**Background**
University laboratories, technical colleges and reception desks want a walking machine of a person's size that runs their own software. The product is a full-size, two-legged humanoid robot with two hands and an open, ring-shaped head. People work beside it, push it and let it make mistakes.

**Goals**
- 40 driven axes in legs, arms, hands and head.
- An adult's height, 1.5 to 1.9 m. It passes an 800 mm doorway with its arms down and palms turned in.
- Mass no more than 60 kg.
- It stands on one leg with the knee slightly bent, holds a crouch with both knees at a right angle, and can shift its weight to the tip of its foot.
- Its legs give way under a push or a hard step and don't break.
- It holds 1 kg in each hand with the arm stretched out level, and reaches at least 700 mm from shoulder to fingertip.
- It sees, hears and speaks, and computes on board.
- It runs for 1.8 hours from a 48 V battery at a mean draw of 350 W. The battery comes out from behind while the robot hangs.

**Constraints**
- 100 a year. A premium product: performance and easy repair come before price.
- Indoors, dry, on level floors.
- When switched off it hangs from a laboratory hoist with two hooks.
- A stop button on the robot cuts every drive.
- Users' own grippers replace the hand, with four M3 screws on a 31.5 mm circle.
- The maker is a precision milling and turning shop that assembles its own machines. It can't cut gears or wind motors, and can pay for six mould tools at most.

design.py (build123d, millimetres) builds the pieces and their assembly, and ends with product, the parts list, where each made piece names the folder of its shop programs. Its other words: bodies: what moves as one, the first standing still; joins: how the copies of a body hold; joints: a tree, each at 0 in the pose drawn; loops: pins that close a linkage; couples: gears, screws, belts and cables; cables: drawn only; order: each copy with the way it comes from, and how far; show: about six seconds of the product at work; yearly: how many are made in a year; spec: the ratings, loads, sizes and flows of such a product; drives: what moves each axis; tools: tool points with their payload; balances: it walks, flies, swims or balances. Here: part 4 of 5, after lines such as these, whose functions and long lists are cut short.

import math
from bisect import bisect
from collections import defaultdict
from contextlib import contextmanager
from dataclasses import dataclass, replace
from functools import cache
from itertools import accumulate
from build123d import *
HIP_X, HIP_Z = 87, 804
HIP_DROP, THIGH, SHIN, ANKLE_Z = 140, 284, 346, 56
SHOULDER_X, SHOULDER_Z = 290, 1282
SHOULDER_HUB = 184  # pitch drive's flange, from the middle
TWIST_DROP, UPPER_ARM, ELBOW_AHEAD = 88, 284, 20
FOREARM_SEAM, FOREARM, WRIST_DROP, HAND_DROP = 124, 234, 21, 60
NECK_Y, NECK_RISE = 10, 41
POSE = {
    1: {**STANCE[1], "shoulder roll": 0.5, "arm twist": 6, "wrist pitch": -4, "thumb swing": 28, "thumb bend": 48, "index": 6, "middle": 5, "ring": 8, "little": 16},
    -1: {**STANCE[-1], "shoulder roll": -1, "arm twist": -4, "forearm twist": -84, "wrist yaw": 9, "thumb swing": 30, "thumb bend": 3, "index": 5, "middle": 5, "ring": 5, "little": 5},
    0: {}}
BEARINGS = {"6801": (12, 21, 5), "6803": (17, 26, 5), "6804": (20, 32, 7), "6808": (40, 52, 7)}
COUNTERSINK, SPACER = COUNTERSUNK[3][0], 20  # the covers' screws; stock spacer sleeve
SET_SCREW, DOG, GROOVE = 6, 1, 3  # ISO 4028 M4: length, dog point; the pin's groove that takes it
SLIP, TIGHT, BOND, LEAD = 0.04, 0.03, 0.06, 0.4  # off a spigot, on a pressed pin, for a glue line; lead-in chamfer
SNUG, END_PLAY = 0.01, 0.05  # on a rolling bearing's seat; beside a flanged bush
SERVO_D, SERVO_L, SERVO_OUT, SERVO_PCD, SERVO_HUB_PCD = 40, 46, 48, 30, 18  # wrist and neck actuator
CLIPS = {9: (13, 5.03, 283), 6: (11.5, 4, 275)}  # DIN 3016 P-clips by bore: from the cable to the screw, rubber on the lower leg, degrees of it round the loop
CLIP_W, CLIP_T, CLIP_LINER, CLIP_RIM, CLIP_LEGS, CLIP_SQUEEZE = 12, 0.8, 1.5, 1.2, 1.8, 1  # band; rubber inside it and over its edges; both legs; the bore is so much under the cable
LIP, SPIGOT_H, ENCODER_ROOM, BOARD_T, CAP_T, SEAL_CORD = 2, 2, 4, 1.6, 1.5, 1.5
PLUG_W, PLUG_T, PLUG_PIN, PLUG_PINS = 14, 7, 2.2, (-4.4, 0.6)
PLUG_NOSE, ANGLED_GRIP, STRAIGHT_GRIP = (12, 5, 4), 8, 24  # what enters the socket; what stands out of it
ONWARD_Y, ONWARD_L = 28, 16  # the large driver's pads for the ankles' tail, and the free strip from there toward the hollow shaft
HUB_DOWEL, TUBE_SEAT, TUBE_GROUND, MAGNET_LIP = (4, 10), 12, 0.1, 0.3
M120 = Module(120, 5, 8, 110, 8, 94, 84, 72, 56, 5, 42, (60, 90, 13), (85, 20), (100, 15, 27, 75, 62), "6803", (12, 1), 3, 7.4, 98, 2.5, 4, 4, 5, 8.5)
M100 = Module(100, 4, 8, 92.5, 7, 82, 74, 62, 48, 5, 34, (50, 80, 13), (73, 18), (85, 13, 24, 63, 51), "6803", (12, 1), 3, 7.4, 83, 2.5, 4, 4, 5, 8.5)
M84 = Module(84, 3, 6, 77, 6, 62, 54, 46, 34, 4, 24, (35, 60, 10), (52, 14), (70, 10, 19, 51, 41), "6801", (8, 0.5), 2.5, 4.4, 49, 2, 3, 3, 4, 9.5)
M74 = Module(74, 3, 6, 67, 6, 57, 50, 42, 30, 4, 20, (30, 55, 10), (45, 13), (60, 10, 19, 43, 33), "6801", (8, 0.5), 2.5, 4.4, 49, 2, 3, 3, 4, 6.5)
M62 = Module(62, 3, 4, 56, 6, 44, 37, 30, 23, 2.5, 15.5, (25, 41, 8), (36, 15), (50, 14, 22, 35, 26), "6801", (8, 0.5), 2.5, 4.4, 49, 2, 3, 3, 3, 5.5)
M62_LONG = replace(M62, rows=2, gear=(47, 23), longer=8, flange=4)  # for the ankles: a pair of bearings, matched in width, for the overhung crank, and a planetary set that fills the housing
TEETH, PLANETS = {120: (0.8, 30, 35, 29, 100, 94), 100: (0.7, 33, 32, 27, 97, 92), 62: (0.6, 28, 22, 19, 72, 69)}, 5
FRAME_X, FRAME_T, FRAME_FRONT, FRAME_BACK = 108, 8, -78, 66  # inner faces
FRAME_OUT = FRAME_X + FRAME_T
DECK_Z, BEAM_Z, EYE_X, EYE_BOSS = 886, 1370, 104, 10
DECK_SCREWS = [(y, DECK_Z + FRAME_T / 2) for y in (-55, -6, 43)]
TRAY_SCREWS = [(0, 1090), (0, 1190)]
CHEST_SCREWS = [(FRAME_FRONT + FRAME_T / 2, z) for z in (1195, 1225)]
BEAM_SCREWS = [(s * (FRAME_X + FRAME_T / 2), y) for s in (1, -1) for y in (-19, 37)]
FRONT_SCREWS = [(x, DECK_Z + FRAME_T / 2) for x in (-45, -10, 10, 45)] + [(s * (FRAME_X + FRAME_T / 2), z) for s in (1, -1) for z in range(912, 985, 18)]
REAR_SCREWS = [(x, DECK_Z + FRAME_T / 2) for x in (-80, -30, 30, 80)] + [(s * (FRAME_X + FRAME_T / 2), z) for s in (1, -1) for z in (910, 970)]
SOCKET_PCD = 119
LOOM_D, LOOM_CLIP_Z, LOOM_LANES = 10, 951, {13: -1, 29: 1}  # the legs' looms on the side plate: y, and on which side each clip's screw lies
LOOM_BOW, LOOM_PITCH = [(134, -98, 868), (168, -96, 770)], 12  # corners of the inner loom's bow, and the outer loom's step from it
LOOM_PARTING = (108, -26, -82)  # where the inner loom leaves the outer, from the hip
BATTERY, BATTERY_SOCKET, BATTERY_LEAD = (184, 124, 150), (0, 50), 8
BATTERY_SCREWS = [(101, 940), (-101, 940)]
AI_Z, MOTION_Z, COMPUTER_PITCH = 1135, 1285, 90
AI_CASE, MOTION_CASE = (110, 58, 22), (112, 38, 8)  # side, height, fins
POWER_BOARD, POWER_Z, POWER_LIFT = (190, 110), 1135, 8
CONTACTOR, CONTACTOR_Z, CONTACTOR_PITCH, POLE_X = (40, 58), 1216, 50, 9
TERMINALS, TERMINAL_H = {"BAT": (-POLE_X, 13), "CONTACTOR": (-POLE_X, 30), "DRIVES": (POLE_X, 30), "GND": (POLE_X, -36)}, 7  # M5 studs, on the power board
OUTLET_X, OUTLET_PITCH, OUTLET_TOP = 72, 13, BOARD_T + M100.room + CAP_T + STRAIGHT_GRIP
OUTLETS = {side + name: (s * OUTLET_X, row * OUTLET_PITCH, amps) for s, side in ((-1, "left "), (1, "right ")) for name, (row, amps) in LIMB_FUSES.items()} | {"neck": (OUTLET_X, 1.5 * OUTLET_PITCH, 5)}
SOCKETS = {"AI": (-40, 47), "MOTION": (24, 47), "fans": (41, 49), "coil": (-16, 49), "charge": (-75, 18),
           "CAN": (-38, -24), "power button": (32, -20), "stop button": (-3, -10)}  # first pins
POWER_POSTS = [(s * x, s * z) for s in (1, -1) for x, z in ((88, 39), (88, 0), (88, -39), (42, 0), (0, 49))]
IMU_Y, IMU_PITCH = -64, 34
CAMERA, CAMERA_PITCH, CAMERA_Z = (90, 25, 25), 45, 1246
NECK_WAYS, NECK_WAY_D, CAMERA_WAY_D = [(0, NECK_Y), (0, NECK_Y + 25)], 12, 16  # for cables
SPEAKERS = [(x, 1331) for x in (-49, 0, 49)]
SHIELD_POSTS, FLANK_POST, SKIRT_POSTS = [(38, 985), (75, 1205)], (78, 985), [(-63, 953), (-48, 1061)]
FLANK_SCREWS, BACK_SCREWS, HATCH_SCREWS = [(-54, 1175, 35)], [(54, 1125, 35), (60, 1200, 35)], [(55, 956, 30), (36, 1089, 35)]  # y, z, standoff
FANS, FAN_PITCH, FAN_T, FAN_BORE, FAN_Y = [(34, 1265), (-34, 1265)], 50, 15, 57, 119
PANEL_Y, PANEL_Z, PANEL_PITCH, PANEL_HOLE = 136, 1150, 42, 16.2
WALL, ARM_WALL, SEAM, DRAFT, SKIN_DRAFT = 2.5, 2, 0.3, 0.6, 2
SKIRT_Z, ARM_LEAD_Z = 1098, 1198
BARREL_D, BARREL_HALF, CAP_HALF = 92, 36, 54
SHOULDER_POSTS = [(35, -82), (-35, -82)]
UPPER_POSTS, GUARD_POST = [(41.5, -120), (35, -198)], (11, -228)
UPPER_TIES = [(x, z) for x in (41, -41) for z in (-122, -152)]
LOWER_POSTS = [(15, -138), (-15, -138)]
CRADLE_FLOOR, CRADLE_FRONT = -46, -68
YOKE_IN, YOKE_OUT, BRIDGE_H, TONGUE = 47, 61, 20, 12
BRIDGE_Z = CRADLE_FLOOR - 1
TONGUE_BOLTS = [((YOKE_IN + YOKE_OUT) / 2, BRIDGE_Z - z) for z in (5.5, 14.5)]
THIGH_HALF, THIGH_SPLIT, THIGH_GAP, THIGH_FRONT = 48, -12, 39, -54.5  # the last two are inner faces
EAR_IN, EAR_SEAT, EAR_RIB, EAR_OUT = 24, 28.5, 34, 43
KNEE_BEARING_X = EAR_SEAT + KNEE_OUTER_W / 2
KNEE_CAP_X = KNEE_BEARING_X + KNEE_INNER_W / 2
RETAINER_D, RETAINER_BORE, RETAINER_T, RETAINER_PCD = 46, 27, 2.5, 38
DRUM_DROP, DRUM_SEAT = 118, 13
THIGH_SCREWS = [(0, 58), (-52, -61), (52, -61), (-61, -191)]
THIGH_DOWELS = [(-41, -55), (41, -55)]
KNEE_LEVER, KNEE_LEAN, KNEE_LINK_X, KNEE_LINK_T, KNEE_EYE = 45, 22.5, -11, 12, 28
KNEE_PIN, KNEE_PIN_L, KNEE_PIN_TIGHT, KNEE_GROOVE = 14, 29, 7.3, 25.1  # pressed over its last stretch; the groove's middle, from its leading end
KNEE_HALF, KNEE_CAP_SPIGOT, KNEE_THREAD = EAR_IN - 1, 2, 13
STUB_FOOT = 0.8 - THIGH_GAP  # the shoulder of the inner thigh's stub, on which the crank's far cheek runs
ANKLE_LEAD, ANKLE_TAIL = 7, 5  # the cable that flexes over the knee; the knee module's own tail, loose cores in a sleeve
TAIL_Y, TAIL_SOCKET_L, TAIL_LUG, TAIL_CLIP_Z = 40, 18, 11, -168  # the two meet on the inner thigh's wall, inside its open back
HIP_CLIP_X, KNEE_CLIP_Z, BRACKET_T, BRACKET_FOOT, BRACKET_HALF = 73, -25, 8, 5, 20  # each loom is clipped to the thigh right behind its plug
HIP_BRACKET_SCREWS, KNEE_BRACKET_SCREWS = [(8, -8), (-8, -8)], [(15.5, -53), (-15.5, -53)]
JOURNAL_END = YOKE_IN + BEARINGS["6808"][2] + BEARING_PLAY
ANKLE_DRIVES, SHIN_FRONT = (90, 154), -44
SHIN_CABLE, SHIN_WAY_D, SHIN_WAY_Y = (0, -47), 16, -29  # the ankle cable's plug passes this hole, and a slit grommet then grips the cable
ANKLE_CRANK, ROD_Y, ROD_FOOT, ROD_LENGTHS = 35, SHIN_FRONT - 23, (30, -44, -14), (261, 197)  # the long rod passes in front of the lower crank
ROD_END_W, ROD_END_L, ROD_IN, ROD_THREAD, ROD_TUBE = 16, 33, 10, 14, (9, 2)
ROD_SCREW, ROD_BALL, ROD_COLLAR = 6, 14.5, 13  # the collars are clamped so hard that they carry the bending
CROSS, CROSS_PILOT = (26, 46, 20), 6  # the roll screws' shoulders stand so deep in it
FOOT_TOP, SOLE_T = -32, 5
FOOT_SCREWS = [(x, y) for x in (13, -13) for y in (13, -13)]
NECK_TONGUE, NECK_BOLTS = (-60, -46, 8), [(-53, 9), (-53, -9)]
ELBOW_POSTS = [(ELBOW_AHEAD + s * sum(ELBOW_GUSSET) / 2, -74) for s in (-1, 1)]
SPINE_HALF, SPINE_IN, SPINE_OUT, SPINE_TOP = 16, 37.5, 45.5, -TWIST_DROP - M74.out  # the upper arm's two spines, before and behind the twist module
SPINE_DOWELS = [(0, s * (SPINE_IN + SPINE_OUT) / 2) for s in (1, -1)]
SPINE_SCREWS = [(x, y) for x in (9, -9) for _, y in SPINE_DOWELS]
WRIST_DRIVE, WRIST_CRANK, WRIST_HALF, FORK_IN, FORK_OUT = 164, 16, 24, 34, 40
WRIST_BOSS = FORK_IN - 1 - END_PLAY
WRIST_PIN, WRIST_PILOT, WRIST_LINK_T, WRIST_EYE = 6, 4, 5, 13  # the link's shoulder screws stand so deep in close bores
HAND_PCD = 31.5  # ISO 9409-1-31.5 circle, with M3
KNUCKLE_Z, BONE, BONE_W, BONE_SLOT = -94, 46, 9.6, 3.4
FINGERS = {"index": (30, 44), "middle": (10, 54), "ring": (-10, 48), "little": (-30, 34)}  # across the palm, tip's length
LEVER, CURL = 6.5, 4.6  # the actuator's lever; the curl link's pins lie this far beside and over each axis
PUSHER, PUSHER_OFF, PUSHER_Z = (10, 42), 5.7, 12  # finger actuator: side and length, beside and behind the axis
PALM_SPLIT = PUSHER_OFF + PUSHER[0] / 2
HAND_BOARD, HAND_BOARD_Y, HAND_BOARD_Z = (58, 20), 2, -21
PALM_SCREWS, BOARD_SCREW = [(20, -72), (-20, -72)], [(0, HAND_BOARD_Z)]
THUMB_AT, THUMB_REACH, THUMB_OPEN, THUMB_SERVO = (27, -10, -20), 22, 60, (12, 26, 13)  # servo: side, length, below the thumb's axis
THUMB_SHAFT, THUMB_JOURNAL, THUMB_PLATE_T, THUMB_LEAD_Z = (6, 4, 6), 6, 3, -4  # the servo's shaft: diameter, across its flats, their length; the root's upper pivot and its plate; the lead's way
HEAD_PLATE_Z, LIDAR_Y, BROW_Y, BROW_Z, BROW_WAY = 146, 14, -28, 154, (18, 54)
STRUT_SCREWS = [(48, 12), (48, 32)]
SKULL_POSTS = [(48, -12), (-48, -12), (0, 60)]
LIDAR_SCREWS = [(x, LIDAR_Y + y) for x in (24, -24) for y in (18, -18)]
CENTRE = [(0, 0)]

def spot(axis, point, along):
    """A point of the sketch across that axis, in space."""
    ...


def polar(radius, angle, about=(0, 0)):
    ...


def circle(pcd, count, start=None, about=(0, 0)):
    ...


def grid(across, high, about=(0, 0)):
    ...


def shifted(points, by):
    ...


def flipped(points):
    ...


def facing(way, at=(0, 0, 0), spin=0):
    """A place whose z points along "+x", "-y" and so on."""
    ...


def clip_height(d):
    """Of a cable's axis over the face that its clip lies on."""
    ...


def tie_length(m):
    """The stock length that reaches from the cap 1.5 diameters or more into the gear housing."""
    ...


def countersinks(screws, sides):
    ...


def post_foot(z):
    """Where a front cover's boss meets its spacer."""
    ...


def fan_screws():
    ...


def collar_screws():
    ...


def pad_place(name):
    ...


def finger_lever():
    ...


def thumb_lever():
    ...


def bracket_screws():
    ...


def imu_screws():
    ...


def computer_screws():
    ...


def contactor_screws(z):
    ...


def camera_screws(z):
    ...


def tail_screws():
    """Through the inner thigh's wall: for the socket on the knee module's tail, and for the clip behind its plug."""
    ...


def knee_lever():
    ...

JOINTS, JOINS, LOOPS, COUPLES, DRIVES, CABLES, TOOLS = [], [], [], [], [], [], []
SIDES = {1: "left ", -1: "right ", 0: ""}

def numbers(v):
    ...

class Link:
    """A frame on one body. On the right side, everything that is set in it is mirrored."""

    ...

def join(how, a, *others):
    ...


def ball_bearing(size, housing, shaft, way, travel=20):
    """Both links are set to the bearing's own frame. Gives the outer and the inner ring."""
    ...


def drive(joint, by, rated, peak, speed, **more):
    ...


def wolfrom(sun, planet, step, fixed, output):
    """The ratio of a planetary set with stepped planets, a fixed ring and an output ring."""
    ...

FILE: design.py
def module(m, name, fixed, moving, place, spin=0, hub_turn=Location(), wave=False, plug="Angled plug", travel=60):
    """Builds a joint module and screws it to the fixed link, its case turned by spin. Gives its frame, and its stator and rotor."""
    upright = Rot(0, 0, 180 * (sum(Plane(place).y_dir) < 0))  # the hub's dowel lies where hub_seat has its hole
    case, out = fixed.at(place * Rot(0, 0, spin)), moving.at(place * upright * hub_turn)
    gear, width, back = f"{'Strain wave' if wave else 'Planetary'} {m.d}", BEARINGS[m.bearing][2], Pos(0, 0, -m.stretch)
    fast = case.hinge(name + " rotor", (0, 0, 0), "+z")
    joint = next(j for j in JOINTS if j["name"] == SIDES[fixed.side] + name)
    sense = round(Vector(joint["axis"]).dot(Vector(JOINTS[-1]["axis"]))) * (1 if joint["on"] == fixed.name else -1)
    with case.aside(name + " module", "-z", travel):
        housing = case.put(f"Gear housing {m.size}")
        dowels = case.unmirrored().fit(f"Dowel {m.tie_screw}x{2 * m.dowel_half + m.flange}", "-z", m.dowels, m.z_dowel, 10)
        rows = [Pos(0, 0, -LIP - (k + 1) * m.roller[2]) for k in range(m.rows)]
        outers, inners = zip(*[case.step([case.copy(f"Roller bearing {m.d} outer ring", at), out.copy(f"Roller bearing {m.d} inner ring", at)], "-z", 45) for at in rows])
        with out.aside(name + " hub", "+z", 90):
            hub = out.put(f"Output hub {m.size}")
            join("press", hub, *out.fit("Dowel {}x{}".format(*HUB_DOWEL), "+z", m.clock, m.out - HUB_DOWEL[1] / 2, 10))
            out.put(f"Hub seal {m.d}", "-z", 20 + m.stretch, Pos(0, 0, 0.4))
            tube = out.put(f"Cable tube {m.size}", "-z", 20)
        if not wave:
            case.put(f"Ring spacer {m.d}", "-z", 80)
        ring, output = case.step([case.copy(gear + " ring"), out.copy(gear + " output")], "-z", 80)
        out.screws(m.carrier_screw, 16, "+z", m.carriers, m.z_roller + 10)
        with case.aside(name + " motor", "-z", 80):  # it slides into mesh as one, turned by its rotor
            motor = case.put(f"Motor housing {m.d}", at=back)
            front = ball_bearing(m.bearing, case.at(Pos(0, 0, m.z_gear - 1 - width)), fast.at(Pos(0, 0, m.z_gear - 1 - width)), "-z", 40)
            stator = case.put(f"Stator {m.d}", "-z", 40, back)
            with fast.aside(name + " rotor", "-z", 70):  # on a guide mandrel, with the bearing's inner ring backed from the front
                shaft = fast.put(f"Rotor shaft {m.d}", at=back)
                rotor = fast.put(f"Rotor {m.d}", "-z", 30, back)
            with case.aside(name + " shield", "-z", 30):  # a sleeve through the shield's bore presses the inner ring on, with the shaft's bare front end on the anvil
                shield = case.put(f"End shield {m.d}", at=back)
                rear = ball_bearing(m.bearing, case.at(Pos(0, 0, m.z_shield)), fast.at(Pos(0, 0, m.z_shield)), "+z")
            sun = fast.put(gear + " input", "+z", 20, back)  # pressed on in the open, with the shaft's far end on the anvil
        motor_magnet = fast.put(f"Motor encoder magnet {BEARINGS[m.bearing][0]}", "-z", 15, Pos(0, 0, m.z_shield))
        output_magnet = out.put(f"Output encoder magnet {m.tube[0]}", "-z", 15, Pos(0, 0, m.z_shield))
        top = case.at(Pos(0, 0, m.z_board) * Rot(0, 180, 0))
        with top.aside(name + " driver", "+z", 20):
            board = top.put(f"Driver board {m.board}")
            socket = top.put(f"Bus connector {m.board}", "+z", 10, Pos(0, m.plug_y, BOARD_T))
            join("solder", board, socket)
        top.screws(m.board_screw, 6, "+z", m.board_points, BOARD_T)
        case.put(f"Module cap {m.d}", "-z", 20, back)
        case.screws(m.tie_screw, tie_length(m), "-z", m.tie_points, m.z_tie)
        mouth = Pos(0, m.d / 2 + 0.5, BOARD_T + PLUG_T / 2) * Rot(90, 180, 0) if m.plug_y > 20 else Pos(0, m.plug_y, m.z_board - m.z_end)
        join("snap" if plug == "Straight plug" else "press", socket, top.at(mouth).put(plug, "+z", 10))
    case.screws(m.screw, 2 * m.screw + 2, "+z", m.mounts, m.plate - m.screw)
    join("press", housing, *dowels, *outers)
    join("press", hub, *inners)
    join("press", motor, front[0])
    join("press", shield, rear[0])
    join("press", shaft, sun, front[1], rear[1])
    join("glue", motor, stator, ring, *dowels)
    join("glue", shaft, rotor, motor_magnet)
    join("glue", tube, hub, output_magnet)
    cable(m.lead, DARK, (case, (0, m.lead_ys[0], m.z_shield + 1), (0, m.lead_ys[1], m.z_board)))  # its three wires part to their pads under the board
    COUPLES.append({"follows": fast.name, "drive": joint["name"], "ratio": sense * (-100 if wave else wolfrom(*TEETH[m.d][1:])), "between": [sun, output], "unit": True})
    return case, [stator, rotor]


def hub_screws(m, link, way, face, under=4, about=(0, 0)):
    link.screws(m.screw, 2 * round((under + 1.7 * m.screw + 1) / 2 - 0.3 * (m.screw > 4)), way, shifted(m.outputs, about), face + int(way[0] + "1") * under)


def clip(link, d, way="+z"):
    """A P-clip on the link's z = 0, round a cable that runs along y. Gives the place of its screw."""
    bore = d - CLIP_SQUEEZE
    link.step([link.copy(f"P-clip {bore} {part}", link.shared()) for part in ("band", "liner")], way, 20)
    return [(CLIPS[bore][0], 0)]


def loom_clip(link):
    link.screws(5, 10, "+z", clip(link, LOOM_D), CLIP_LEGS)


def servo(joint, case, out, way, travel=55):
    pair = case.step([case.copy("Servo case"), out.copy("Servo output")], way, travel)
    drive(SIDES[case.side] + joint, pair, 4, 10, 240)


def root(error, low, high):
    for _ in range(50):
        middle = (low + high) / 2
        low, high = (middle, high) if error(middle) * error(low) > 0 else (low, middle)
    return low


def pointing(frm, to, z):
    """A frame at frm whose -y points at to, and whose z lies nearest to z."""
    y = (frm - to).normalized()
    z = (z - y * z.dot(y)).normalized()
    return Plane(frm, y.cross(z), z).location


# ---------------------------------------------------------------- legs
def hip(torso):
    pelvis = torso.at(Pos(HIP_X, 0, HIP_Z))
    cradle = pelvis.hinge("hip roll", (0, 0, 0), "-y")
    yoke = cradle.hinge("hip yaw", (0, 0, 0), "+z")
    roll, by = module(M120, "hip roll", pelvis, cradle, facing("-y", (0, FRAME_BACK + FRAME_T, 0)), plug="Straight plug")
    drive(cradle.name, by, 77, 215, 280)
    piece = cradle.put("Hip cradle", "-y")
    hub_screws(M120, cradle, "-y", FRAME_BACK - 1, 8)
    yaw, by = module(M100, "hip yaw", cradle, yoke, facing("-z", (0, 0, CRADLE_FLOOR + M100.plate)), travel=100)
    drive(yoke.name, by, 45, 125, 400)
    yoke.put("Yoke bridge", "-z")
    hub_screws(M100, yoke, "-z", BRIDGE_Z)
    with pelvis.aside("hip bracket", "-y"):
        bracket, at = pelvis.put("Hip bracket"), facing("-y", (0, FRAME_FRONT + FRAME_T, 0))
        outer, inner = ball_bearing("6804", pelvis.at(at), cradle.at(at), "-z")
    join("press", bracket, outer)
    join("press", piece, inner)
    return roll, yaw, yoke


def ankle_drive(shin, foot, k):
    """The upper drive works the inner rod, the lower one the outer rod."""
    name, s, drop, length = ("upper ankle", "lower ankle")[k], 2 * k - 1, ANKLE_DRIVES[k], ROD_LENGTHS[k]
    x, y, z = ROD_FOOT
    eye = foot.at(facing("+x" if s > 0 else "-x", (s * x, y, z)))
    pin = (0, ROD_Y, ANKLE_CRANK)
    angle = root(lambda a: ((shin.frame * Pos(0, 0, -drop) * Rot(0, a, 0) * Pos(pin)).position - eye.frame.position).length - length, s * 20, s * 160)
    crank = shin.hinge(name + " crank", (0, 0, -drop), "+y", angle)
    case, by = module(M62_LONG, name + " crank", shin.at(Pos(0, 0, -drop)), crank, facing("-y", (0, SHIN_FRONT + M62.plate, 0)), spin=90)
    pitch, roll = (SIDES[shin.side] + "ankle " + axis for axis in ("pitch", "roll"))
    drive(*((roll, by, 23, 65, 630) if k else (pitch, by, 35, 100, 480)), **{"with": pitch if k else roll})
    crank.fit("Ankle crank", "-y", CENTRE, SHIN_FRONT - 1, 4)
    hub_screws(M62, crank, "-y", SHIN_FRONT - 1)
    return case, (shin, name, crank.at(facing("-y", pin)), eye, k)


def ankle_link(shin, name, top, eye, k):
    length, ends = ROD_LENGTHS[k], (top, eye)
    rod = top.joint(name + " rod", "ball", (0, 0, 0), "+z", None)
    frames = [Link(rod, pointing(a.frame.position, b.frame.position, Plane(a.frame).z_dir), top.side) for a, b in (ends, ends[::-1])]
    with shin.aside(name + " rod", [(8 * k - 4, -4, 0), (160 * k - 80, -10, 0)]):
        frames[0].put(("Long", "Short")[k] + " ankle rod", at=facing("+y", (0, -length / 2, 0)))
        for frame, holder, end in zip(frames, ends, ("top", "bottom")):
            with frame.aside(f"{name} rod {end}", "+y", 15):
                frame.step([frame.copy("Rod end"), holder.copy("Rod end ball")])
                frame.put("Jam nut", "-y", 15, facing("+y", (0, ROD_IN - ROD_END_L, 0)))
    frames[1].loop(eye, (0, 0, 0), "+z", type="ball")
    for end in ends:
        end.screws(ROD_SCREW, 25, "+z", CENTRE, ROD_END_W / 2)


def knee_pin(eye, fork):
    """A pin of the knee's link goes in along the eye's z, and its set screw along x."""
    join("press", fork, eye.put("Knee link pin", "+z", 50))
    eye.fit("Set screw", "+x", [(0, KNEE_GROOVE)], KNEE_PIN / 2 - DOG + SET_SCREW, 10)


def knee_pivot(thigh, shin, halves):
    """Two spherical plain bearings, which need no setting. Both rings of each are clamped, so the axle ties the thigh's ears together."""
    ears = [(thigh.at(facing(out, (0, 0, -THIGH))), shin.at(facing(out))) for out in ("+x", "-x")]
    middle = Pos(0, 0, KNEE_BEARING_X)
    for half, (ear, side) in zip(halves, ears):
        side.put("Knee spacer", "+z", at=Pos(0, 0, KNEE_HALF))
        outer, _ = ear.step([ear.copy("Knee bearing outer ring", middle), side.copy("Knee bearing inner ring", middle)], "+z")
        join("press", half, outer)
        ear.put("Knee retainer", "+z", at=Pos(0, 0, EAR_OUT))
        ear.fit("Cover screw", "+z", circle(RETAINER_PCD, 4), EAR_OUT)
    shin.fit("Knee axle", "+x", CENTRE, 0, 90)
    for _, side in ears:
        side.put("Knee cap", "+z", at=Pos(0, 0, KNEE_CAP_X))
        side.put("Knee screw", "+z", at=Pos(0, 0, EAR_OUT))


def lower_leg(shin, link):
    cross = shin.hinge("ankle pitch", (0, 0, -SHIN), "-x")
    foot = cross.hinge("ankle roll", (0, 0, 0), "-y")
    piece = shin.put(shin.handed("shin"))
    join("press", piece, *shin.fit("Slit grommet", "-y", [SHIN_CABLE], SHIN_WAY_Y))
    for s, out in ((1, "+x"), (-1, "-x")):
        join("press", piece, shin.put("Flanged bush 10x9", (-s, 0, 0), 10, facing(out, (s * (CROSS[0] / 2 + END_PLAY), 0, -SHIN))))
    cross.put("Ankle cross", "-z")
    cross.fit("Ankle pin", "+x", CENTRE, 0, 50)
    cross.fit("Set screw", "-z", CENTRE, DOG - 5 - SET_SCREW, 10)
    with foot.aside("foot", "-z"):
        plate, bracket = foot.put("Foot"), foot.put("Ankle bracket", "+z")
        foot.screws(5, 12, "-z", FOOT_SCREWS, FOOT_TOP - 5)
        join("glue", plate, *foot.step([foot.copy(pad, Pos(0, 0, -ANKLE_Z)) for pad in ("Toe sole", "Heel sole")], "-z"))
        for s, out in ((1, "+y"), (-1, "-y")):
            join("press", bracket, foot.put("Flanged bush 8x9.5", (0, -s, 0), 11, facing(out, (0, s * (CROSS[1] / 2 + END_PLAY), 0))))
    for s, out in ((1, "+y"), (-1, "-y")):
        cross.fit("Shoulder screw 8", out, CENTRE, s * (CROSS[1] / 2 - CROSS_PILOT))
    drives = [ankle_drive(shin, foot, k) for k in (0, 1)]
    for _, rod in drives:
        ankle_link(*rod)
    with link.aside("knee link", "+z"):
        bar = link.put("Knee link")
        join("press", bar, *link.fit(f"Bush {KNEE_PIN}x{KNEE_LINK_T}", "+x", [(0, 0), (0, DRUM_DROP - THIGH)], -KNEE_LINK_T / 2))
    knee_pin(shin.at(facing("+x", (-KNEE_HALF, *knee_lever()), 180)), piece)
    return [case for case, _ in drives]


def ankle_feed(thigh):
    """Through the thigh's open back, the socket on the knee module's tail is laid on the wall, and the lower leg's cable plugged in and clipped.
    Both screws go in from outside."""
    (lug, bolt), seat_at = tail_screws(), -THIGH_GAP - 4
    feed = thigh.at(facing("-z", (clip_height(ANKLE_LEAD) - THIGH_GAP, TAIL_Y, -DRUM_DROP), -90))
    socket = feed.put("Onward connector", [(0, 0, 30), (60, 0, 0)], at=feed.shared())
    thigh.screws(3, 12, "-x", [lug], seat_at)
    join("snap", socket, feed.put("Straight plug", "+z", 10, Pos(0, 0, TAIL_SOCKET_L) * feed.shared()))
    clip(thigh.at(facing("+x", (-THIGH_GAP, TAIL_Y, TAIL_CLIP_Z), 180)), ANKLE_LEAD, [(-60, 0, 0)])
    thigh.screws(5, 12, "-x", [bolt], seat_at)
    thigh.fit("Lock nut", "+x", [bolt], CLIP_LEGS - THIGH_GAP, path=[(12, 0, 0), (0, 60, 0)])


def loom_brackets(thigh):
    thigh.put("Hip loom bracket", "+x", at=thigh.shared())
    thigh.screws(4, 12, "+x", HIP_BRACKET_SCREWS, JOURNAL_END + BRACKET_FOOT)
    loom_clip(thigh.at(facing("+z", (HIP_CLIP_X, 0, M100.plug_y - clip_height(LOOM_D)), 90)))
    thigh.put("Knee loom bracket", "+y", 70, thigh.shared())
    thigh.screws(4, 12, "+x", KNEE_BRACKET_SCREWS, THIGH_HALF + BRACKET_FOOT)
    loom_clip(thigh.at(facing("+x", (DRUM_SEAT - M120.z_lying - clip_height(LOOM_D), 0, KNEE_CLIP_Z))))


def leg(yoke):
    bend, drum = POSE[yoke.side]["knee"], (0, 0, -DRUM_DROP)
    cheeks = yoke.at(Pos(0, 0, -HIP_DROP))
    thigh = cheeks.hinge("hip pitch", (0, 0, 0), "-x")
    shin = thigh.hinge("knee", (0, 0, -THIGH), "+x")
    crank = thigh.hinge("knee crank", drum, "+x", bend + KNEE_LEAN)
    link = crank.hinge("knee link", (KNEE_LINK_X, 0, KNEE_LEVER), "+x", -bend - KNEE_LEAN)
    link.loop(shin, (0, 0, DRUM_DROP - THIGH), "+x")
    with yoke.aside("leg", "-z"):
        outer = thigh.put(thigh.handed("outer thigh"))
        join("press", outer, *thigh.fit("Dowel 4x12", "-x", THIGH_DOWELS, THIGH_SPLIT + 6))
        knee, by = module(M120, "knee crank", thigh.at(Pos(drum)), crank, facing("-x", (DRUM_SEAT, 0, 0)), spin=180, plug="Straight plug")
        drive(shin.name, by, 77, 215, 280)  # at the peak the link carries 15.9 kN at the ends of the knee's range
        stub = facing("+x", (STUB_FOOT, 0, 0))
        with crank.aside("knee crank", "-x"):
            fork, sunk = crank.put(crank.handed("knee crank"), at=facing("-x", (DRUM_SEAT - M120.out, 0, 0), 180)), stub * Pos(0, 0, LEAD)
            cup, _ = crank.step([crank.copy("Needle bearing cup", sunk), thigh.copy("Needle bearing cage", Pos(drum) * sunk)], "-x")
            join("press", fork, cup)
        hub_screws(M120, crank, "-x", DRUM_SEAT - M120.out, 3.5)
        with thigh.aside("lower leg", "-z", 260):
            ankles = lower_leg(shin, link)
        knee_pin(crank.at(facing("-x", (DRUM_SEAT - M120.out, 0, KNEE_LEVER), 180)), fork)
        with thigh.aside("inner thigh", "-x", 100):
            inner = thigh.put(thigh.handed("inner thigh"))
            join("glue", inner, thigh.put("Needle bearing inner ring", "+x", at=Pos(drum) * stub))
            pitch, by = module(M100, "hip pitch", thigh, cheeks, facing("-x", (M100.out - YOKE_IN, 0, 0)), spin=180, plug="Straight plug")
            drive(thigh.name, by, 45, 125, 400)
        thigh.screws(5, 20, "-x", THIGH_SCREWS, THIGH_SPLIT - 10)
        knee_pivot(thigh, shin, (outer, inner))
        ankle_feed(thigh)
        cheeks.put("Inner cheek", "-x", at=cheeks.shared())
        hub_screws(M100, cheeks, "-x", -YOKE_IN)
        with cheeks.aside("outer cheek", [(22, 0, 0), (0, 0, 120)]):
            cheek, at = cheeks.put("Outer cheek", at=cheeks.shared()), facing("+x", (YOKE_IN, 0, 0))
            rings = ball_bearing("6808", cheeks.at(at), thigh.at(at), "-z")
        join("press", cheek, rings[0])
        loom_brackets(thigh)
    yoke.screws(4, 40, "-y", TONGUE_BOLTS + flipped(TONGUE_BOLTS), -20)
    return thigh, shin, pitch, knee, ankles


# ---------------------------------------------------------------- hands
def finger_actuator(name, case, stroke, mover, way=None):
    """The actuator's slotted rod stands at stroke and works a pin of the mover."""
    rod = Link(case.joint(name + " rod", "slide", (0, 0, PUSHER_Z), "+z", [-4.5 - stroke, 4.5 - stroke]), case.frame * Pos(0, 0, stroke), case.side)
    pair = case.step([case.copy("Finger actuator"), rod.copy("Finger actuator rod")], way, 70)
    LOOPS.append({"between": [rod.name, mover.name], "type": "slot", "at": numbers(mover.point()), "axis": numbers(rod.way("+x")), "along": numbers(rod.way("+y"))})
    drive(SIDES[case.side] + name, pair, 0.95, 1.4, 60)


def finger(palm, name):
    bend = POSE[palm.side][name]
    knuckle = palm.at(Pos(FINGERS[name][0], 0, KNUCKLE_Z))
    bone = knuckle.hinge(name, (0, 0, 0), "-x")
    anchor, length = Vector(0, -CURL, CURL), math.hypot(2 * CURL, BONE)

    def span(curl):
        return (Rot(-bend, 0, 0) * Pos(0, 0, -BONE) * Rot(-curl, 0, 0) * Pos(0, CURL, CURL)).position - anchor

    curl = root(lambda a: span(a).length - length, -30, 110)
    tip = bone.hinge(name + " tip", (0, 0, -BONE), "-x", curl)
    link = knuckle.hinge(name + " link", tuple(anchor), "+x", math.degrees(math.atan2(span(curl).Z, span(curl).Y)))
    link.loop(tip, (0, length, 0), "+x")
    pin = Pos(0, *finger_lever())
    with knuckle.aside(name + " finger", "+y", 30):
        piece = bone.put("Finger bone")
        finger_actuator(name, knuckle.at(Pos(0, PUSHER_OFF, 0)), (Rot(-bend, 0, 0) * pin).position.Z, bone.at(pin), "+z")
        join("press", piece, *bone.fit("Hinge pin 2x8", "+x", [finger_lever()], -4, 12))
        link.put("Curl link", "-z", at=Rot(0, 90, 0))
        end = tip.put(f"{name.capitalize()} tip", "-z")
        join("press", end, *tip.fit("Hinge pin 2x14", "+x", [(0, 0), (CURL, CURL)], -7))
        join("glue", end, tip.at(pad_place(name)).put("Finger pad", "+z", 10))


def thumb(palm, piece):
    x, y, z = THUMB_AT
    side, length, below = THUMB_SERVO
    swing = palm.hinge("thumb swing", THUMB_AT, "-z")
    bend = swing.at(Pos(THUMB_REACH, 0, 0) * Rot(0, -THUMB_OPEN, 0)).hinge("thumb bend", (0, 0, 0), "+y")
    pair = palm.step([palm.copy("Thumb servo", Pos(x, y, z - below)), swing.copy("Thumb servo shaft", Pos(0, 0, -below))], "+z", 65)
    drive(swing.name, pair, 0.4, 1, 170)
    palm.screws(2, 6, "-y", [(x, z - below - length / 2)], y - side / 2 - 2)
    pin = swing.at(Pos(spot("y", thumb_lever(), 0)))
    with swing.aside("thumb", "+z", 15):
        shell = bend.put("Thumb", at=bend.shared())
        finger_actuator("thumb bend", bend.at(Pos(PUSHER_OFF, 0, 0) * Rot(180, 0, 90)), -(bend.frame.inverse() * pin.frame).position.Z, pin, "+z")
        join("glue", bend.put("Thumb tip", "-z", at=bend.shared()), shell, bend.at(pad_place("thumb")).put("Finger pad", "+z", 10))
        base = bend.step([swing.copy("Thumb root", swing.shared())], "+z")[0]
        join("press", base, *swing.fit("Hinge pin 2x8", "+y", [thumb_lever()], -4))
        join("press", shell, *bend.fit("Hinge pin 2x20", "+y", CENTRE, -10))
    return swing, bend


def hand(wrist):
    palm = wrist.at(Pos(0, 0, -HAND_DROP))
    piece = palm.put(palm.handed("palm"))
    join("press", piece, *palm.fit("Insert", "+z", circle(HAND_PCD, 4), 0))
    for name in FINGERS:
        finger(palm, name)
    join("press", piece, *palm.fit("Hinge pin 2x78", "+x", [(0, KNUCKLE_Z), (-CURL, KNUCKLE_Z + CURL)], -39, 85))
    links = thumb(palm, piece)
    palm.put("Hand board", "+y", at=facing("+y", (0, HAND_BOARD_Y, HAND_BOARD_Z), 180))
    palm.put("Hand back", "+y")
    palm.screws(2.2, 16, "+y", BOARD_SCREW, PALM_SPLIT + 2)
    palm.screws(2.2, 6.5, "+y", PALM_SCREWS, PALM_SPLIT + 2)
    with palm.aside("thumb plate", "+z"):
        plate = palm.put("Thumb plate", at=Pos(0, 0, THUMB_PLATE_T / 2) * Rot(0, 180 * (palm.side < 0), 0))
        join("press", plate, palm.put("Flanged bush 6x4", "-z", 10, Pos(*THUMB_AT[:2], -1)))
    wrist.put("Hand bracket", "+z")
    palm.screws(3, 12, "+z", circle(HAND_PCD, 4), THUMB_PLATE_T + 4)
    TOOLS.append({"on": piece, "at": numbers(palm.point((0, -35, -80))), "payload_kg": 1})
    return palm, *links

# ---------------------------------------------------------------- arms
def wrist(fore):
    tilt, floor = POSE[fore.side].get("wrist pitch", 0), 4 - WRIST_HALF
    block = fore.hinge("wrist pitch", (0, 0, -FOREARM), "-x")
    crank = fore.hinge("wrist crank", (0, 0, -WRIST_DRIVE), "-x", tilt)
    link = crank.hinge("wrist link", (-WRIST_HALF - 3, -WRIST_CRANK, 0), "-x", -tilt)
    link.loop(block, (0, 0, WRIST_DRIVE - FOREARM), "+x")
    flange = block.hinge("wrist yaw", (0, 0, -WRIST_DROP), "-y")
    upper, lower = fore.at(facing("-x", (FORK_IN, 0, -WRIST_DRIVE), 90)), block.at(facing("+y", (0, floor, -WRIST_DROP)))
    with fore.aside("wrist", "-y"):
        block.put("Wrist block")
        servo("wrist yaw", lower, flange.at(facing("+y", (0, floor, 0))), "+z")
        lower.screws(3, 10, "-z", circle(SERVO_PCD, 4), -4)
        with link.aside("wrist link", "-x"):
            join("press", link.put("Wrist link"), *link.fit(f"Bush {WRIST_PIN}x{WRIST_LINK_T}", "+x", [(0, 0), (0, WRIST_DRIVE - FOREARM)], -WRIST_LINK_T / 2))
        block.fit("Shoulder screw 6x10", "-x", [(-WRIST_CRANK, 0)], WRIST_PILOT - WRIST_HALF)
        with crank.aside("wrist drive", "+z"):
            servo("wrist pitch", upper, crank.at(facing("-x", (FORK_IN, 0, 0))), None)
            crank.put("Wrist crank", "-x", at=facing("-x", (FORK_IN - SERVO_OUT, 0, 0), 90))
            crank.screws(3, 10, "-x", circle(SERVO_HUB_PCD, 4), FORK_IN - SERVO_OUT - 5)
        crank.fit("Shoulder screw 6x10", "-x", [(-WRIST_CRANK, 0)], WRIST_PILOT - WRIST_HALF)
    upper.screws(3, 8, "-z", circle(SERVO_PCD, 4), -3)
    for s, out in ((1, "+x"), (-1, "-x")):
        block.fit("Shoulder screw 6", out, CENTRE, s * WRIST_BOSS)
    fore.put("Forearm cover", "-z", 170, fore.shared())
    for s, out in ((1, "+x"), (-1, "-x")):
        fore.screws(3, 8, out, LOWER_POSTS, s * (FORK_OUT + 2))
    with flange.aside("hand", "+y"):
        ends = hand(flange)
    flange.screws(3, 10, "+y", circle(SERVO_HUB_PCD, 4), floor + SERVO_OUT + 5)
    return block, flange, *ends


def forearm(elbow):
    turning = elbow.at(Pos(0, ELBOW_AHEAD, 0))
    fore = turning.at(Rot(0, 0, -90)).hinge("forearm twist", (0, 0, 0), "-z")
    elbow.put(elbow.handed("elbow yoke"))
    twist, by = module(M62, "forearm twist", turning, fore, facing("-z", (0, 0, M62.out - FOREARM_SEAM)), spin=180, hub_turn=fore.shared(), wave=True)
    drive(fore.name, by, 5.4, 19, 225)
    with fore.aside("fork", "-z"):
        fork = fore.put("Forearm fork", at=fore.shared())
        for s, out in ((1, "+x"), (-1, "-x")):
            join("press", fork, fore.put("Flanged bush 6x4", (-s, 0, 0), 10, facing(out, (s * (FORK_IN - 1), 0, -FOREARM))))
    hub_screws(M62, fore, "-z", -FOREARM_SEAM, 7)
    return fore, twist, *wrist(fore)


def upper_arm_covers(upper):
    for cover, way, points in (("Elbow guard", "-y", [GUARD_POST]), ("Upper arm rear cover", "+y", UPPER_POSTS)):
        upper.put(cover, way, 80)
        for s, out in ((1, "+x"), (-1, "-x")):
            upper.screws(3, 10, out, points, s * (SPINE_HALF + 3))
    upper.put("Upper arm front cover", "-y", 60)
    upper.screws(2.2, 13, "+y", UPPER_TIES, 5)


def arm_covers(yoke, elbow):
    elbow.put("Elbow boss cover", "-x", 55)
    elbow.put("Elbow screw cover", "+x", 55)
    elbow.screws(2.9, 19, "+x", ELBOW_POSTS, 8, [(60, 0, 0), (0, -250, 0)])
    yoke.put("Shoulder front cover", "-y", 60)
    yoke.put("Shoulder rear cover", "+y", 60)
    yoke.screws(2.9, 19, "+y", SHOULDER_POSTS, 8)


def shoulder_drive(torso):
    centre = torso.at(Pos(SHOULDER_X, 0, SHOULDER_Z))
    shoulder, socket = centre.hinge("shoulder pitch", (0, 0, 0), "-x"), torso.at(facing("+x", (FRAME_OUT, 0, SHOULDER_Z)))
    with socket.aside("shoulder socket", "+z"):
        socket.put("Shoulder socket")
        case, by = module(M100, "shoulder pitch", centre, shoulder, facing("+x", (SHOULDER_HUB - M100.out - SHOULDER_X, 0, 0)), spin=180, travel=80)
        drive(shoulder.name, by, 45, 125, 400)
    socket.screws(4, 12, "+z", circle(SOCKET_PCD, 6), 5)
    return shoulder, case


def arm(shoulder):
    yoke = shoulder.hinge("shoulder roll", (0, 0, 0), "-y")
    upper = yoke.hinge("arm twist", (0, 0, 0), "+z")
    drum = upper.at(Pos(0, -ELBOW_AHEAD, -UPPER_ARM))
    elbow = drum.hinge("elbow", (0, 0, 0), "-x")
    seat_at, hub_at = BARREL_HALF - M74.plate, BARREL_HALF + 1
    shoulder.at(facing("+x", (SHOULDER_HUB - SHOULDER_X, 0, 0))).put("Shoulder neck", "+z")
    hub_screws(M100, shoulder, "+x", SHOULDER_HUB - SHOULDER_X)
    shoulder.put(shoulder.handed("shoulder barrel"), "+x")
    shoulder.screws(5, 40, "-y", NECK_BOLTS, -20)
    roll, by = module(M84, "shoulder roll", shoulder, yoke, facing("-y", (0, -seat_at, 0)), wave=True, travel=80)
    drive(yoke.name, by, 28, 57, 210)
    with yoke.aside("upper arm", "-y", 100):
        join("press", upper.put(upper.handed("upper arm frame")), *upper.fit("Dowel 4x12", "+z", SPINE_DOWELS, SPINE_TOP - 6, 10))
        with upper.aside("twist plate", "+z", 90):
            upper.put("Twist plate")
            twist, by = module(M74, "arm twist", upper, yoke, facing("+z", (0, 0, SPINE_TOP)), wave=True)
            drive(upper.name, by, 16, 37, 240)
        upper.screws(4, 12, "+z", SPINE_SCREWS, SPINE_TOP + M74.plate - 4)
        bend, by = module(M74, "elbow", drum, elbow, facing("+x", (seat_at, 0, 0)), spin=180, wave=True, travel=80)
        drive(elbow.name, by, 16, 37, 240)
        yoke.put("Shoulder yoke", "+z")
        hub_screws(M74, yoke, "+z", -TWIST_DROP)
        upper_arm_covers(upper)
    hub_screws(M84, yoke, "-y", -hub_at)
    with elbow.aside("forearm", "+x", 100):
        lower = forearm(elbow)
    hub_screws(M74, elbow, "+x", hub_at)
    arm_covers(yoke.unmirrored(), elbow.unmirrored())
    return yoke, upper, elbow, roll, twist, bend, *lower


# ---------------------------------------------------------------- neck and head
def head(torso):
    base = torso.at(Pos(0, NECK_Y, BEAM_Z + FRAME_T))
    neck = base.hinge("neck yaw", (0, 0, SERVO_OUT), "+z")
    skull = neck.hinge("neck pitch", (0, 0, NECK_RISE), "+x")
    axis, at, top = neck.at(Pos(0, 0, NECK_RISE)), facing("-x", (SERVO_OUT / 2, 0, 0), 90), HEAD_PLATE_Z + 3
    servo("neck yaw", base, neck.at(Pos(0, 0, -SERVO_OUT)), "+z")
    base.screws(3, 10, "-z", circle(SERVO_PCD, 4), -4)
    torso.put("Neck collar", "+z", 60)
    torso.screws(3, 10, "+z", collar_screws(), BEAM_Z + FRAME_T + 4)
    post = neck.put("Neck post", "+z")
    neck.screws(3, 10, "+z", circle(SERVO_HUB_PCD, 4), 5)
    servo("neck pitch", axis.at(at), skull.at(at), "+z")
    axis.at(at).screws(3, 8, "-z", circle(SERVO_PCD, 4), -3)
    skull.put("Driven strut", "-x")
    skull.screws(3, 12, "-x", circle(SERVO_HUB_PCD, 4), -SERVO_OUT / 2 - 7)
    with skull.aside("idle strut", "+x"):
        strut, journal = skull.put("Idle strut"), facing("+x", (SERVO_OUT / 2 + 7, 0, 0))
        rings = ball_bearing("6803", skull.at(journal), axis.at(journal), "-z")
    join("glue", strut, rings[0])
    join("press", post, rings[1])
    with skull.aside("head sensors", "+z", 80):
        join("press", skull.put("Head plate"), *skull.fit(f"Grommet {NECK_WAY_D}", "+z", [BROW_WAY], top))
        skull.fit("Depth camera", "-y", [(0, BROW_Z)], BROW_Y)
        skull.screws(3, 10, "+y", camera_screws(BROW_Z), BROW_Y + 4)
        skull.fit("Lidar", "-z", [(0, LIDAR_Y)], HEAD_PLATE_Z)
        skull.screws(3, 8, "+z", LIDAR_SCREWS, top)
    skull.screws(2.9, 13, "+z", STRUT_SCREWS + flipped(STRUT_SCREWS), top)
    with skull.aside("skull", [(0, 0, 70), (0, -220, 0)]):
        join("glue", skull.put("Skull"), skull.put("Face bezel", "-y"))
    skull.screws(2.9, 9.5, "-z", SKULL_POSTS[:2], HEAD_PLATE_Z, [(0, 0, -38), (0, -120, 0)])
    skull.screws(2.9, 9.5, "-z", SKULL_POSTS[2:], HEAD_PLATE_Z, [(0, 0, -65), (0, 120, 0)])
    return base, axis, skull


# ---------------------------------------------------------------- torso
def frame(torso, halves):
    torso.put("Deck", "-y", 160)
    torso.screws(4, 16, "+y", REAR_SCREWS[:4], FRAME_BACK + FRAME_T)
    for half in halves:
        half.put("Side plate", "+x", at=Pos(FRAME_X + FRAME_T / 2, 0, 0))
        half.screws(4, 16, "+x", DECK_SCREWS, FRAME_OUT)
    torso.screws(4, 16, "+y", REAR_SCREWS[4:], FRAME_BACK + FRAME_T)
    torso.put("Inertial unit", "+z", at=Pos(0, IMU_Y, DECK_Z + FRAME_T))
    torso.screws(3, 10, "+z", imu_screws(), DECK_Z + FRAME_T + 4)
    torso.put("Pelvis front plate", "-y")
    torso.screws(4, 12, "-y", FRONT_SCREWS + bracket_screws(), FRAME_FRONT - 4)
    join("press", torso.put("Shoulder beam", "+z"), *torso.fit(f"Grommet {NECK_WAY_D}", "-z", NECK_WAYS, BEAM_Z))
    torso.screws(4, 12, "+z", BEAM_SCREWS, BEAM_Z + 4)


def electronics(torso, halves):
    board = torso.at(Pos(0, FRAME_T / 2 + POWER_LIFT, POWER_Z) * Rot(90, 180, 0))
    with torso.aside("computer tray", "+y", 160):
        torso.put("Computer tray")
        torso.fit("AI computer", "-y", [(0, AI_Z)], -FRAME_T / 2)
        torso.fit("Motion computer", "-y", [(0, MOTION_Z)], -FRAME_T / 2)
        torso.screws(3, 10, "+y", computer_screws(), 0)
        for z, (_, high, _) in ((AI_Z, AI_CASE), (MOTION_Z, MOTION_CASE)):  # a fan blows into each one's fins
            torso.fit("Fan", "-y", [(0, z)], -FRAME_T / 2 - high)
            torso.screws(3, 20, "-y", grid(FAN_PITCH, FAN_PITCH, (0, z)), -FRAME_T / 2 - high - FAN_T)
        torso.fit("Contactor", "+y", [(0, CONTACTOR_Z)], FRAME_T / 2)
        torso.screws(4, 12, "+y", contactor_screws(CONTACTOR_Z), FRAME_T / 2 + 4)
        torso.fit("Board spacer", "+y", shifted(POWER_POSTS, (0, POWER_Z)), FRAME_T / 2)
        outlets = [(x, y) for x, y, _ in OUTLETS.values()]
        with board.aside("power board", "+z"):
            laminate, sockets = board.put("Power board"), board.fit(f"Bus connector {M100.board}", "+z", outlets, BOARD_T, 10)
            join("solder", laminate, *sockets)
        board.screws(3, 16, "+z", POWER_POSTS, BOARD_T)
        for pair in zip(sockets, board.fit("Straight plug", "+z", outlets, OUTLET_TOP - STRAIGHT_GRIP, 10)):
            join("snap", *pair)
    with torso.aside("chest plate", "-y"):
        plate = torso.put("Chest plate")
        join("glue", plate, *torso.fit("Speaker", "-y", SPEAKERS, FRAME_FRONT))
        join("press", plate, *torso.fit(f"Grommet {CAMERA_WAY_D}", "+y", [(0, CAMERA_Z)], FRAME_FRONT + FRAME_T))
        torso.fit(f"Spacer {SPACER}", "-y", camera_screws(CAMERA_Z), FRAME_FRONT)
        torso.fit("Depth camera", "-y", [(0, CAMERA_Z)], FRAME_FRONT - SPACER)
        torso.screws(3, 35, "+y", camera_screws(CAMERA_Z), FRAME_FRONT + FRAME_T)
    for half in halves:
        half.screws(4, 16, "+x", TRAY_SCREWS + CHEST_SCREWS, FRAME_OUT)
    return board


def front_cover(link, piece, points):
    """Screwed from behind, through spacers, into its inserts."""
    for x, z in points:
        link.fit(f"Spacer {SPACER * (1 + (z > SKIRT_Z))}", "-y", [(x, z)], FRAME_FRONT - FRAME_T * (z < SKIRT_Z))
    with link.aside(piece, "-y", 160):
        cover = link.put(link.handed(piece))
        for x, z in points:
            join("press", cover, *link.fit("Insert", "+y", [(x, z)], post_foot(z)))
    for x, z in points:
        head = FRAME_FRONT + FRAME_T * (z > SKIRT_Z)
        link.screws(3, head - post_foot(z) + 7, "+y", [(x, z)], head)


def covers(torso, halves):
    side_screws = FLANK_SCREWS + BACK_SCREWS + HATCH_SCREWS
    for half in halves:
        half.put("Lifting eye", "+z", at=Pos(EYE_X, 0, BEAM_Z + FRAME_T + EYE_BOSS) * Rot(0, 0, 90))  # while its ring has room to turn
        for y, s in LOOM_LANES.items():
            loom_clip(half.at(facing("+x", (FRAME_OUT, y, LOOM_CLIP_Z), 90 - 90 * s)))
        half.step([half.copy(f"Standoff {long}", facing("+x", (FRAME_OUT, y, z))) for y, z, long in side_screws], "+x")
        half.put(half.handed("skirt"), "+x", 60)
        half.screws(3, 10, "+x", SKIRT_POSTS, FRAME_OUT + 4)
        front_cover(half, "flank", [FLANK_POST])
    front_cover(torso, "chest shield", SHIELD_POSTS + flipped(SHIELD_POSTS))
    torso.put("Battery", "+y", 160)
    torso.screws(5, 12, "+y", BATTERY_SCREWS, FRAME_BACK + FRAME_T + 4)
    with torso.aside("back cover", "+y", 160):
        torso.put("Back cover")
        torso.fit("Fan", "-y", FANS, FAN_Y)
        torso.screws(4.2, 13, "+y", fan_screws(), FAN_Y + WALL)
        for k, piece in enumerate(("Power button", "Stop button", "Charge socket")):
            at = facing("+y", ((k - 1) * PANEL_PITCH, PANEL_Y, PANEL_Z))
            torso.put(piece, "+y", 50, at)
            torso.put("Panel nut", "-y", 40, at)
    torso.put("Battery cover", "+y", 170)
    for half in halves:
        half.step([half.copy("Cover screw", at) for at in countersinks(side_screws, [1])], "+x")


# ---------------------------------------------------------------- cables, under the covers
DARK, PALE, RED = "black rubber", "#d6d1c0 plastic", "red plastic"
ARM_LEAD = 4  # loose ETFE cores in a sleeve, for twisting: 48 V and ground 0.75 mm2, and a CAN pair
HAND_LEAD, HAND_LEAD_Y = 1.4, HAND_BOARD_Y + BOARD_T + 1.5  # three cores: 12 V, ground and the serial bus
PAIR = {RED: -1, "black plastic": 1}  # plus and minus, side by side
FLEX_BEND = 3.6  # radius, in diameters, of the hips' looms and the wrists' leads


def cable(d, finish, *stretches, bend=3.4):
    """Each stretch is a link and corners on it. The corners are rounded to so many diameters."""
    corners = [(link.name, link.point(p)) for link, *points in stretches for p in points]
    legs = [b - a for (_, a), (_, b) in zip(corners, corners[1:])]
    ways = [leg.normalized() for leg in legs]
    turns = [0, *(math.radians(a.get_angle(b)) for a, b in zip(ways, ways[1:])), 0]
    room = [0.98 * leg.length / (math.tan(a / 2) + math.tan(b / 2) or 1) for leg, a, b in zip(legs, turns, turns[1:])]
    through = [(*corners[0], ways[0])]
    for k, (name, at) in enumerate(corners[1:-1]):
        r, turn, (a, b) = min(bend * d, *room[k:k + 2]), turns[k + 1], ways[k:k + 2]
        if turn < 0.05:
            through.append((name, at, a))
            continue
        start, inward, steps = at - a * r * math.tan(turn / 2), (b - a * a.dot(b)).normalized(), math.ceil(turn / 0.9)
        for t in (turn * i / steps for i in range(steps + 1)):
            through.append((name, start + (a * math.sin(t) + inward * (1 - math.cos(t))) * r, a * math.cos(t) + inward * math.sin(t)))
    through.append((*corners[-1], ways[-1]))
    CABLES.append({"d": d, "finish": finish, "through": [[name, numbers(at), numbers(way)] for name, at, way in through]})


def from_socket(board, name, rise, beside=3):
    x, y = SOCKETS[name]
    return board, (x + beside, y, BOARD_T), (x + beside, y, rise)


def from_terminal(board, name, rise):
    return board, (*TERMINALS[name], BOARD_T + TERMINAL_H), (*TERMINALS[name], rise)


def from_outlet(board, name, rise, beside=0):
    x, y, _ = OUTLETS[name]
    return board, (x + beside, y, OUTLET_TOP), (x + beside, y, OUTLET_TOP + rise)


def to_straight_plug(case, m, rise):
    if m.plug_y > 20:
        return case, *[(0, m.d / 2 + 0.5 + STRAIGHT_GRIP + y, m.z_lying) for y in (rise, 0)]
    return case, *[(0, m.plug_y, m.z_end - STRAIGHT_GRIP - z) for z in (rise, 0)]


def to_plug(case, m, run, end=-1):
    """Into one end of an angled plug's hood."""
    return case, *[(end * (PLUG_W / 2 + x), m.plug_y, m.z_end - ANGLED_GRIP / 2) for x in (run, 0)]


def from_plug(case, m, run, end=1):
    link, *points = to_plug(case, m, run, end)
    return link, *points[::-1]


def into_shaft(case, m):
    """The next module's lead leaves the plug, makes a loop behind the cap and enters the hollow shaft.
    Its far contacts are pushed into their plug once it is threaded."""
    return *from_plug(case, m, 23), *[(x, y, m.z_end - z) for x, y, z in ((29, 38, 5), (0, 35, 9), (0, 0, 11))]


def wire_power(torso, board):
    (_, y), top = BATTERY_SOCKET, DECK_Z + FRAME_T + BATTERY[2] + 20
    lift, pole, lug = FRAME_T / 2 + POWER_LIFT, FRAME_T / 2 + CONTACTOR[1] + 5, CONTACTOR_Z - 6
    for name, colour, s in (("BAT", RED, 1), ("GND", DARK, -1)):
        cable(BATTERY_LEAD, colour, from_terminal(board, name, y - lift), (torso, (s * POLE_X, y, top)))
    for name, s in (("CONTACTOR", 1), ("DRIVES", -1)):
        cable(BATTERY_LEAD, RED, from_terminal(board, name, pole - lift), (torso, (s * POLE_X, pole, lug)))
    cable(3, DARK, from_socket(board, "coil", 22, 1.5), (torso, (38, 34, 1194), (38, 34, CONTACTOR_Z), (CONTACTOR[0] / 2, 34, CONTACTOR_Z)))
    for k, (name, long, rise) in enumerate((("power button", 24, 30), ("stop button", 34, 30), ("charge", 14, 50))):
        cable(3, DARK, from_socket(board, name, rise, 1.5), (torso, *[((k - 1) * PANEL_PITCH, PANEL_Y - long - back, PANEL_Z) for back in (16, 0)]))
    for k, (x, z) in enumerate(FANS):
        cable(2.4, DARK, from_socket(board, "fans", 60, 2.5 * k), (torso, (x, FAN_Y - 8, z - 55), (x, FAN_Y - 8, z - 30)))
    for z, (side, high, _) in ((AI_Z, AI_CASE), (MOTION_Z, MOTION_CASE)):  # each computer's fan, on its own header
        cable(2.4, DARK, (torso, *[(x, y, z - 20) for x, y in ((30, -high - 12), (side / 2 + 10, -high - 12), (side / 2 + 10, -24), (side / 2, -24))]))
    cable(4, DARK, from_socket(board, "AI", 36), (torso, (70, 44, 1212), (76, -25, 1212), (76, -25, AI_Z + 35), (55, -25, AI_Z + 35)))
    cable(4, DARK, from_socket(board, "MOTION", 30), (torso, (-62, 40, 1212), (-62, -14, 1208), (-35, -14, 1208), (-35, -14, MOTION_Z - 56)))


def wire_torso(torso, board, base, axis, skull):
    cable(6, PALE, from_socket(board, "CAN", 78, 11), (torso, (-46, 90, 1100), (-50, 62, 1160), (-48, 28, 1175), (-74, 28, 1222), (-80, -26, 1218), (-80, -26, MOTION_Z - 28), (-56, -26, MOTION_Z - 28)))
    cable(4, DARK, (torso, (-25, -20, AI_Z + 55), (-25, -20, MOTION_Z - 56)))
    cable(3, DARK, (torso, (0, IMU_Y, DECK_Z + FRAME_T + 13), (0, IMU_Y, 1050), (-76, -44, 1080), (-76, -36, MOTION_Z - 10), (-56, -24, MOTION_Z - 10)))
    cable(3, DARK, (torso, (0, FRAME_FRONT - SPACER, CAMERA_Z), (0, -54, CAMERA_Z), (0, -54, 1224), (-10, -30, 1205), (-10, -30, AI_Z + 55)))
    for x, z in SPEAKERS:
        for colour, s in PAIR.items():
            cable(1.3, colour, (torso.at(Pos(s, 0, 0)), (x, FRAME_FRONT + 2.5, z), (x, -54, z), (x / 2, -50, z + 20), (x / 4, -22, z + 20), (x / 4, -22, MOTION_Z + 56)))
    cable(4, DARK, from_outlet(board, "neck", 40, -3), (torso, (-44, 80, 1230)), (base, (-30, 30, -90), (0, 0, -26), (0, 0, 4)))
    cable(3, DARK, from_outlet(board, "neck", 46, 3), (torso, (-50, 88, 1230)), (base, (-30, 40, -90), (0, 28, -30), (0, 26.5, SERVO_OUT)),
          (axis, *[(SERVO_OUT / 2 - FORK_IN, y, z) for y, z in ((38, -20), (38, 0), (17, 0))]))
    for s, end in ((1, [(*BROW_WAY, 120), (*BROW_WAY, BROW_Z + 5), (39, 10, BROW_Z + 4), (38, BROW_Y, BROW_Z + 4)]), (-1, [(30, 66, 104), (-14, 66, 128), (-14, LIDAR_Y + 32.5, 128)])):
        cable(3, DARK, (torso, (56, -18, MOTION_Z + 10 * s), (76 + 2 * s, -18, MOTION_Z + 10 * s), (76 + 2 * s, 30, MOTION_Z + 30 + 3 * s)), (base, (2 * s, 23.5, 2 * s - 30), (2 * s, 23.5, SERVO_OUT + 5 - 2 * s)),
              (axis, (44, 32 + 2 * s, -22)), (skull, (54, 32 + 2 * s, 20), (52 + 2 * s, 46 + 2 * s, 84 + 3 * s), *end))


def wire_leg(half, board, roll, yaw, yoke, thigh, shin, pitch, knee, ankles):
    side = SIDES[half.side]
    front, rear = ([(FRAME_OUT + clip_height(LOOM_D), y, LOOM_CLIP_Z + z) for z in (70 - y, -20 - y)] for y in LOOM_LANES)
    cable(6, DARK, from_outlet(board, side + "hip roll", 66), (half, (108, 114, 1070), (112, 112, 915)), to_straight_plug(roll, M120, 22))  # these two pass beside the battery's way out
    cable(6, DARK, from_outlet(board, side + "hip yaw", 57), (half, (106, 104, 1058), (114, 100, 880), (40, 104, 884), (6, 104, 850), (6, 12, 849)), to_plug(yaw, M100, 24))
    # Each loom hangs free from clip to clip. The two bow forward side by side, which gives them length for the hip's whole range, and part over the pitch axis.
    near, far = ([(half.at(Pos(x, 0, 0)), *LOOM_BOW), (yoke.at(Pos(x, 0, 0)), LOOM_PARTING)] for x in (0, LOOM_PITCH))
    cable(LOOM_D, DARK, from_outlet(board, side + "hip pitch", 34), (half, (130, 82, 1050), *front), *near, to_straight_plug(pitch, M100, 57), bend=FLEX_BEND)
    cable(LOOM_D, DARK, from_outlet(board, side + "knee", 46), (half, (138, 95, 1046), *rear), *far, (thigh, (124, -9, 22)), to_straight_plug(knee, M120, 30), bend=FLEX_BEND)
    upper, lower = ankles
    (x, z), sleeve_end, lane, wall = SHIN_CABLE, M120.z_board + 4, -KNEE_HALF - 6, clip_height(ANKLE_LEAD) - THIGH_GAP
    # The tail belongs to the knee module: its bare end goes through the shaft and is soldered to the driver before the cap goes on.
    for colour, u, v in ((RED, 2.2, 0), (DARK, 0, 1), (PALE, -2.2, 0)):
        cable(2.2, colour, (knee, (u, v, sleeve_end), (u, v, M120.z_lying - 3.5), (2 * u, ONWARD_Y, M120.z_board - BOARD_T - 1)), bend=3)
    # It leaves between the crank's cheeks toward the back, where neither link nor bridge comes.
    cable(ANKLE_TAIL, DARK, (knee, (0, 0, sleeve_end)), (thigh.at(Pos(0, 0, -DRUM_DROP)), (KNEE_LINK_X, 0, 0), (KNEE_LINK_X, TAIL_Y, 30), (wall, TAIL_Y, 7), (wall, TAIL_Y, 0)), bend=3)
    # A loop inside the thigh pays out what the lower leg's cable needs to wrap the bent knee.
    cable(ANKLE_LEAD, DARK, (thigh, (wall, TAIL_Y, -DRUM_DROP - TAIL_SOCKET_L - STRAIGHT_GRIP), (wall, TAIL_Y, TAIL_CLIP_Z - 12), (lane, TAIL_Y - 4, -252), (lane, -48, -201)),
          (shin, (-6, -52, 24), (x, -61, z), (x, 10, z)), to_plug(upper, M62_LONG, 36, 1), bend=3)
    cable(6, DARK, from_plug(upper, M62_LONG, 10, -1), to_plug(lower, M62_LONG, 10, 1))


def wire_arm(half, board, shoulder, pitch, yoke, upper, elbow, roll, twist, bend, fore, foretwist, block, flange, palm, swing, thumb_bend):
    side = SIDES[half.side]
    cable(5, DARK, from_outlet(board, side + "shoulder pitch", 20), to_plug(pitch, M100, 50))
    # two loose turns round the shoulder's neck close and open as the arm swings
    turns = [(202 + 1.2 * k - SHOULDER_X, *polar(35, 45 * k - 22.5)) for k in range(16)]
    cable(ARM_LEAD, PALE, from_outlet(board, side + "arm", 28), (half, (96, 70, 1190), (96, 24, ARM_LEAD_Z), (140, 0, ARM_LEAD_Z), (190, 0, ARM_LEAD_Z)),
          (half.at(Pos(SHOULDER_X, 0, SHOULDER_Z)), *turns[:8]), (shoulder, *turns[8:], (-66, 33, 0), (-46, 33, 0)), to_plug(roll, M84, 24), bend=8)
    cable(ARM_LEAD, DARK, into_shaft(roll, M84), (yoke, (0, -47, 0), (0, -45.5, -28), (0, -42, -53), (0, 0, -58)), (twist, (0, 0, M74.z_end - 55), (30, 8, M74.z_end - 55)), to_plug(twist, M74, 25, 1), bend=3)
    cable(ARM_LEAD, DARK, from_plug(twist, M74, 22, -1), (upper, (-29, -14, -205), (-31.5, -ELBOW_AHEAD, -228), (-31.5, -ELBOW_AHEAD, -244), (-42, -8, -258), (-38, 10, -274)), to_plug(bend, M74, 23), bend=3)
    cable(ARM_LEAD, DARK, into_shaft(bend, M74), (elbow, (46.7, 0, 0), (46.7, 23, -44), (28, 25, -46.5)), to_plug(foretwist, M62, 6), bend=3)
    # a free turn under the fork's plate, the run in the shaft and the loop behind the cap share the forearm's twist
    coil = [(*polar(32, angle), -FOREARM_SEAM - 15) for angle in range(90, 391, 50)]
    cable(ARM_LEAD, DARK, into_shaft(foretwist, M62), (fore, (0, 0, coil[0][2]), *coil, (4, 35, coil[0][2]), (0, 35, -WRIST_DRIVE), (0, 17, -WRIST_DRIVE)), bend=3)
    socket = (-2.2, 8 - WRIST_HALF, -WRIST_DROP)
    # a bow toward the link's side pays out what the lead needs as the hand tips back
    cable(ARM_LEAD, PALE, (fore, (0, -17, -WRIST_DRIVE), (0, -34, -WRIST_DRIVE), (-24, -30, -WRIST_DRIVE - 16), (-27, -28, 26 - FOREARM)),
          (block, (-28, -48, -4), (-2.2, -46, -WRIST_DROP), socket), bend=FLEX_BEND)
    cable(ARM_LEAD, PALE, (block, (2.2, *socket[1:]), (2.2, -56, -WRIST_DROP)), (flange, (4, -56, -34), (0, HAND_LEAD_Y, -29)),
          (palm, (0, HAND_LEAD_Y, HAND_BOARD_Z + HAND_BOARD[1] / 2)), bend=FLEX_BEND)
    wire_hand(palm, swing, thumb_bend)
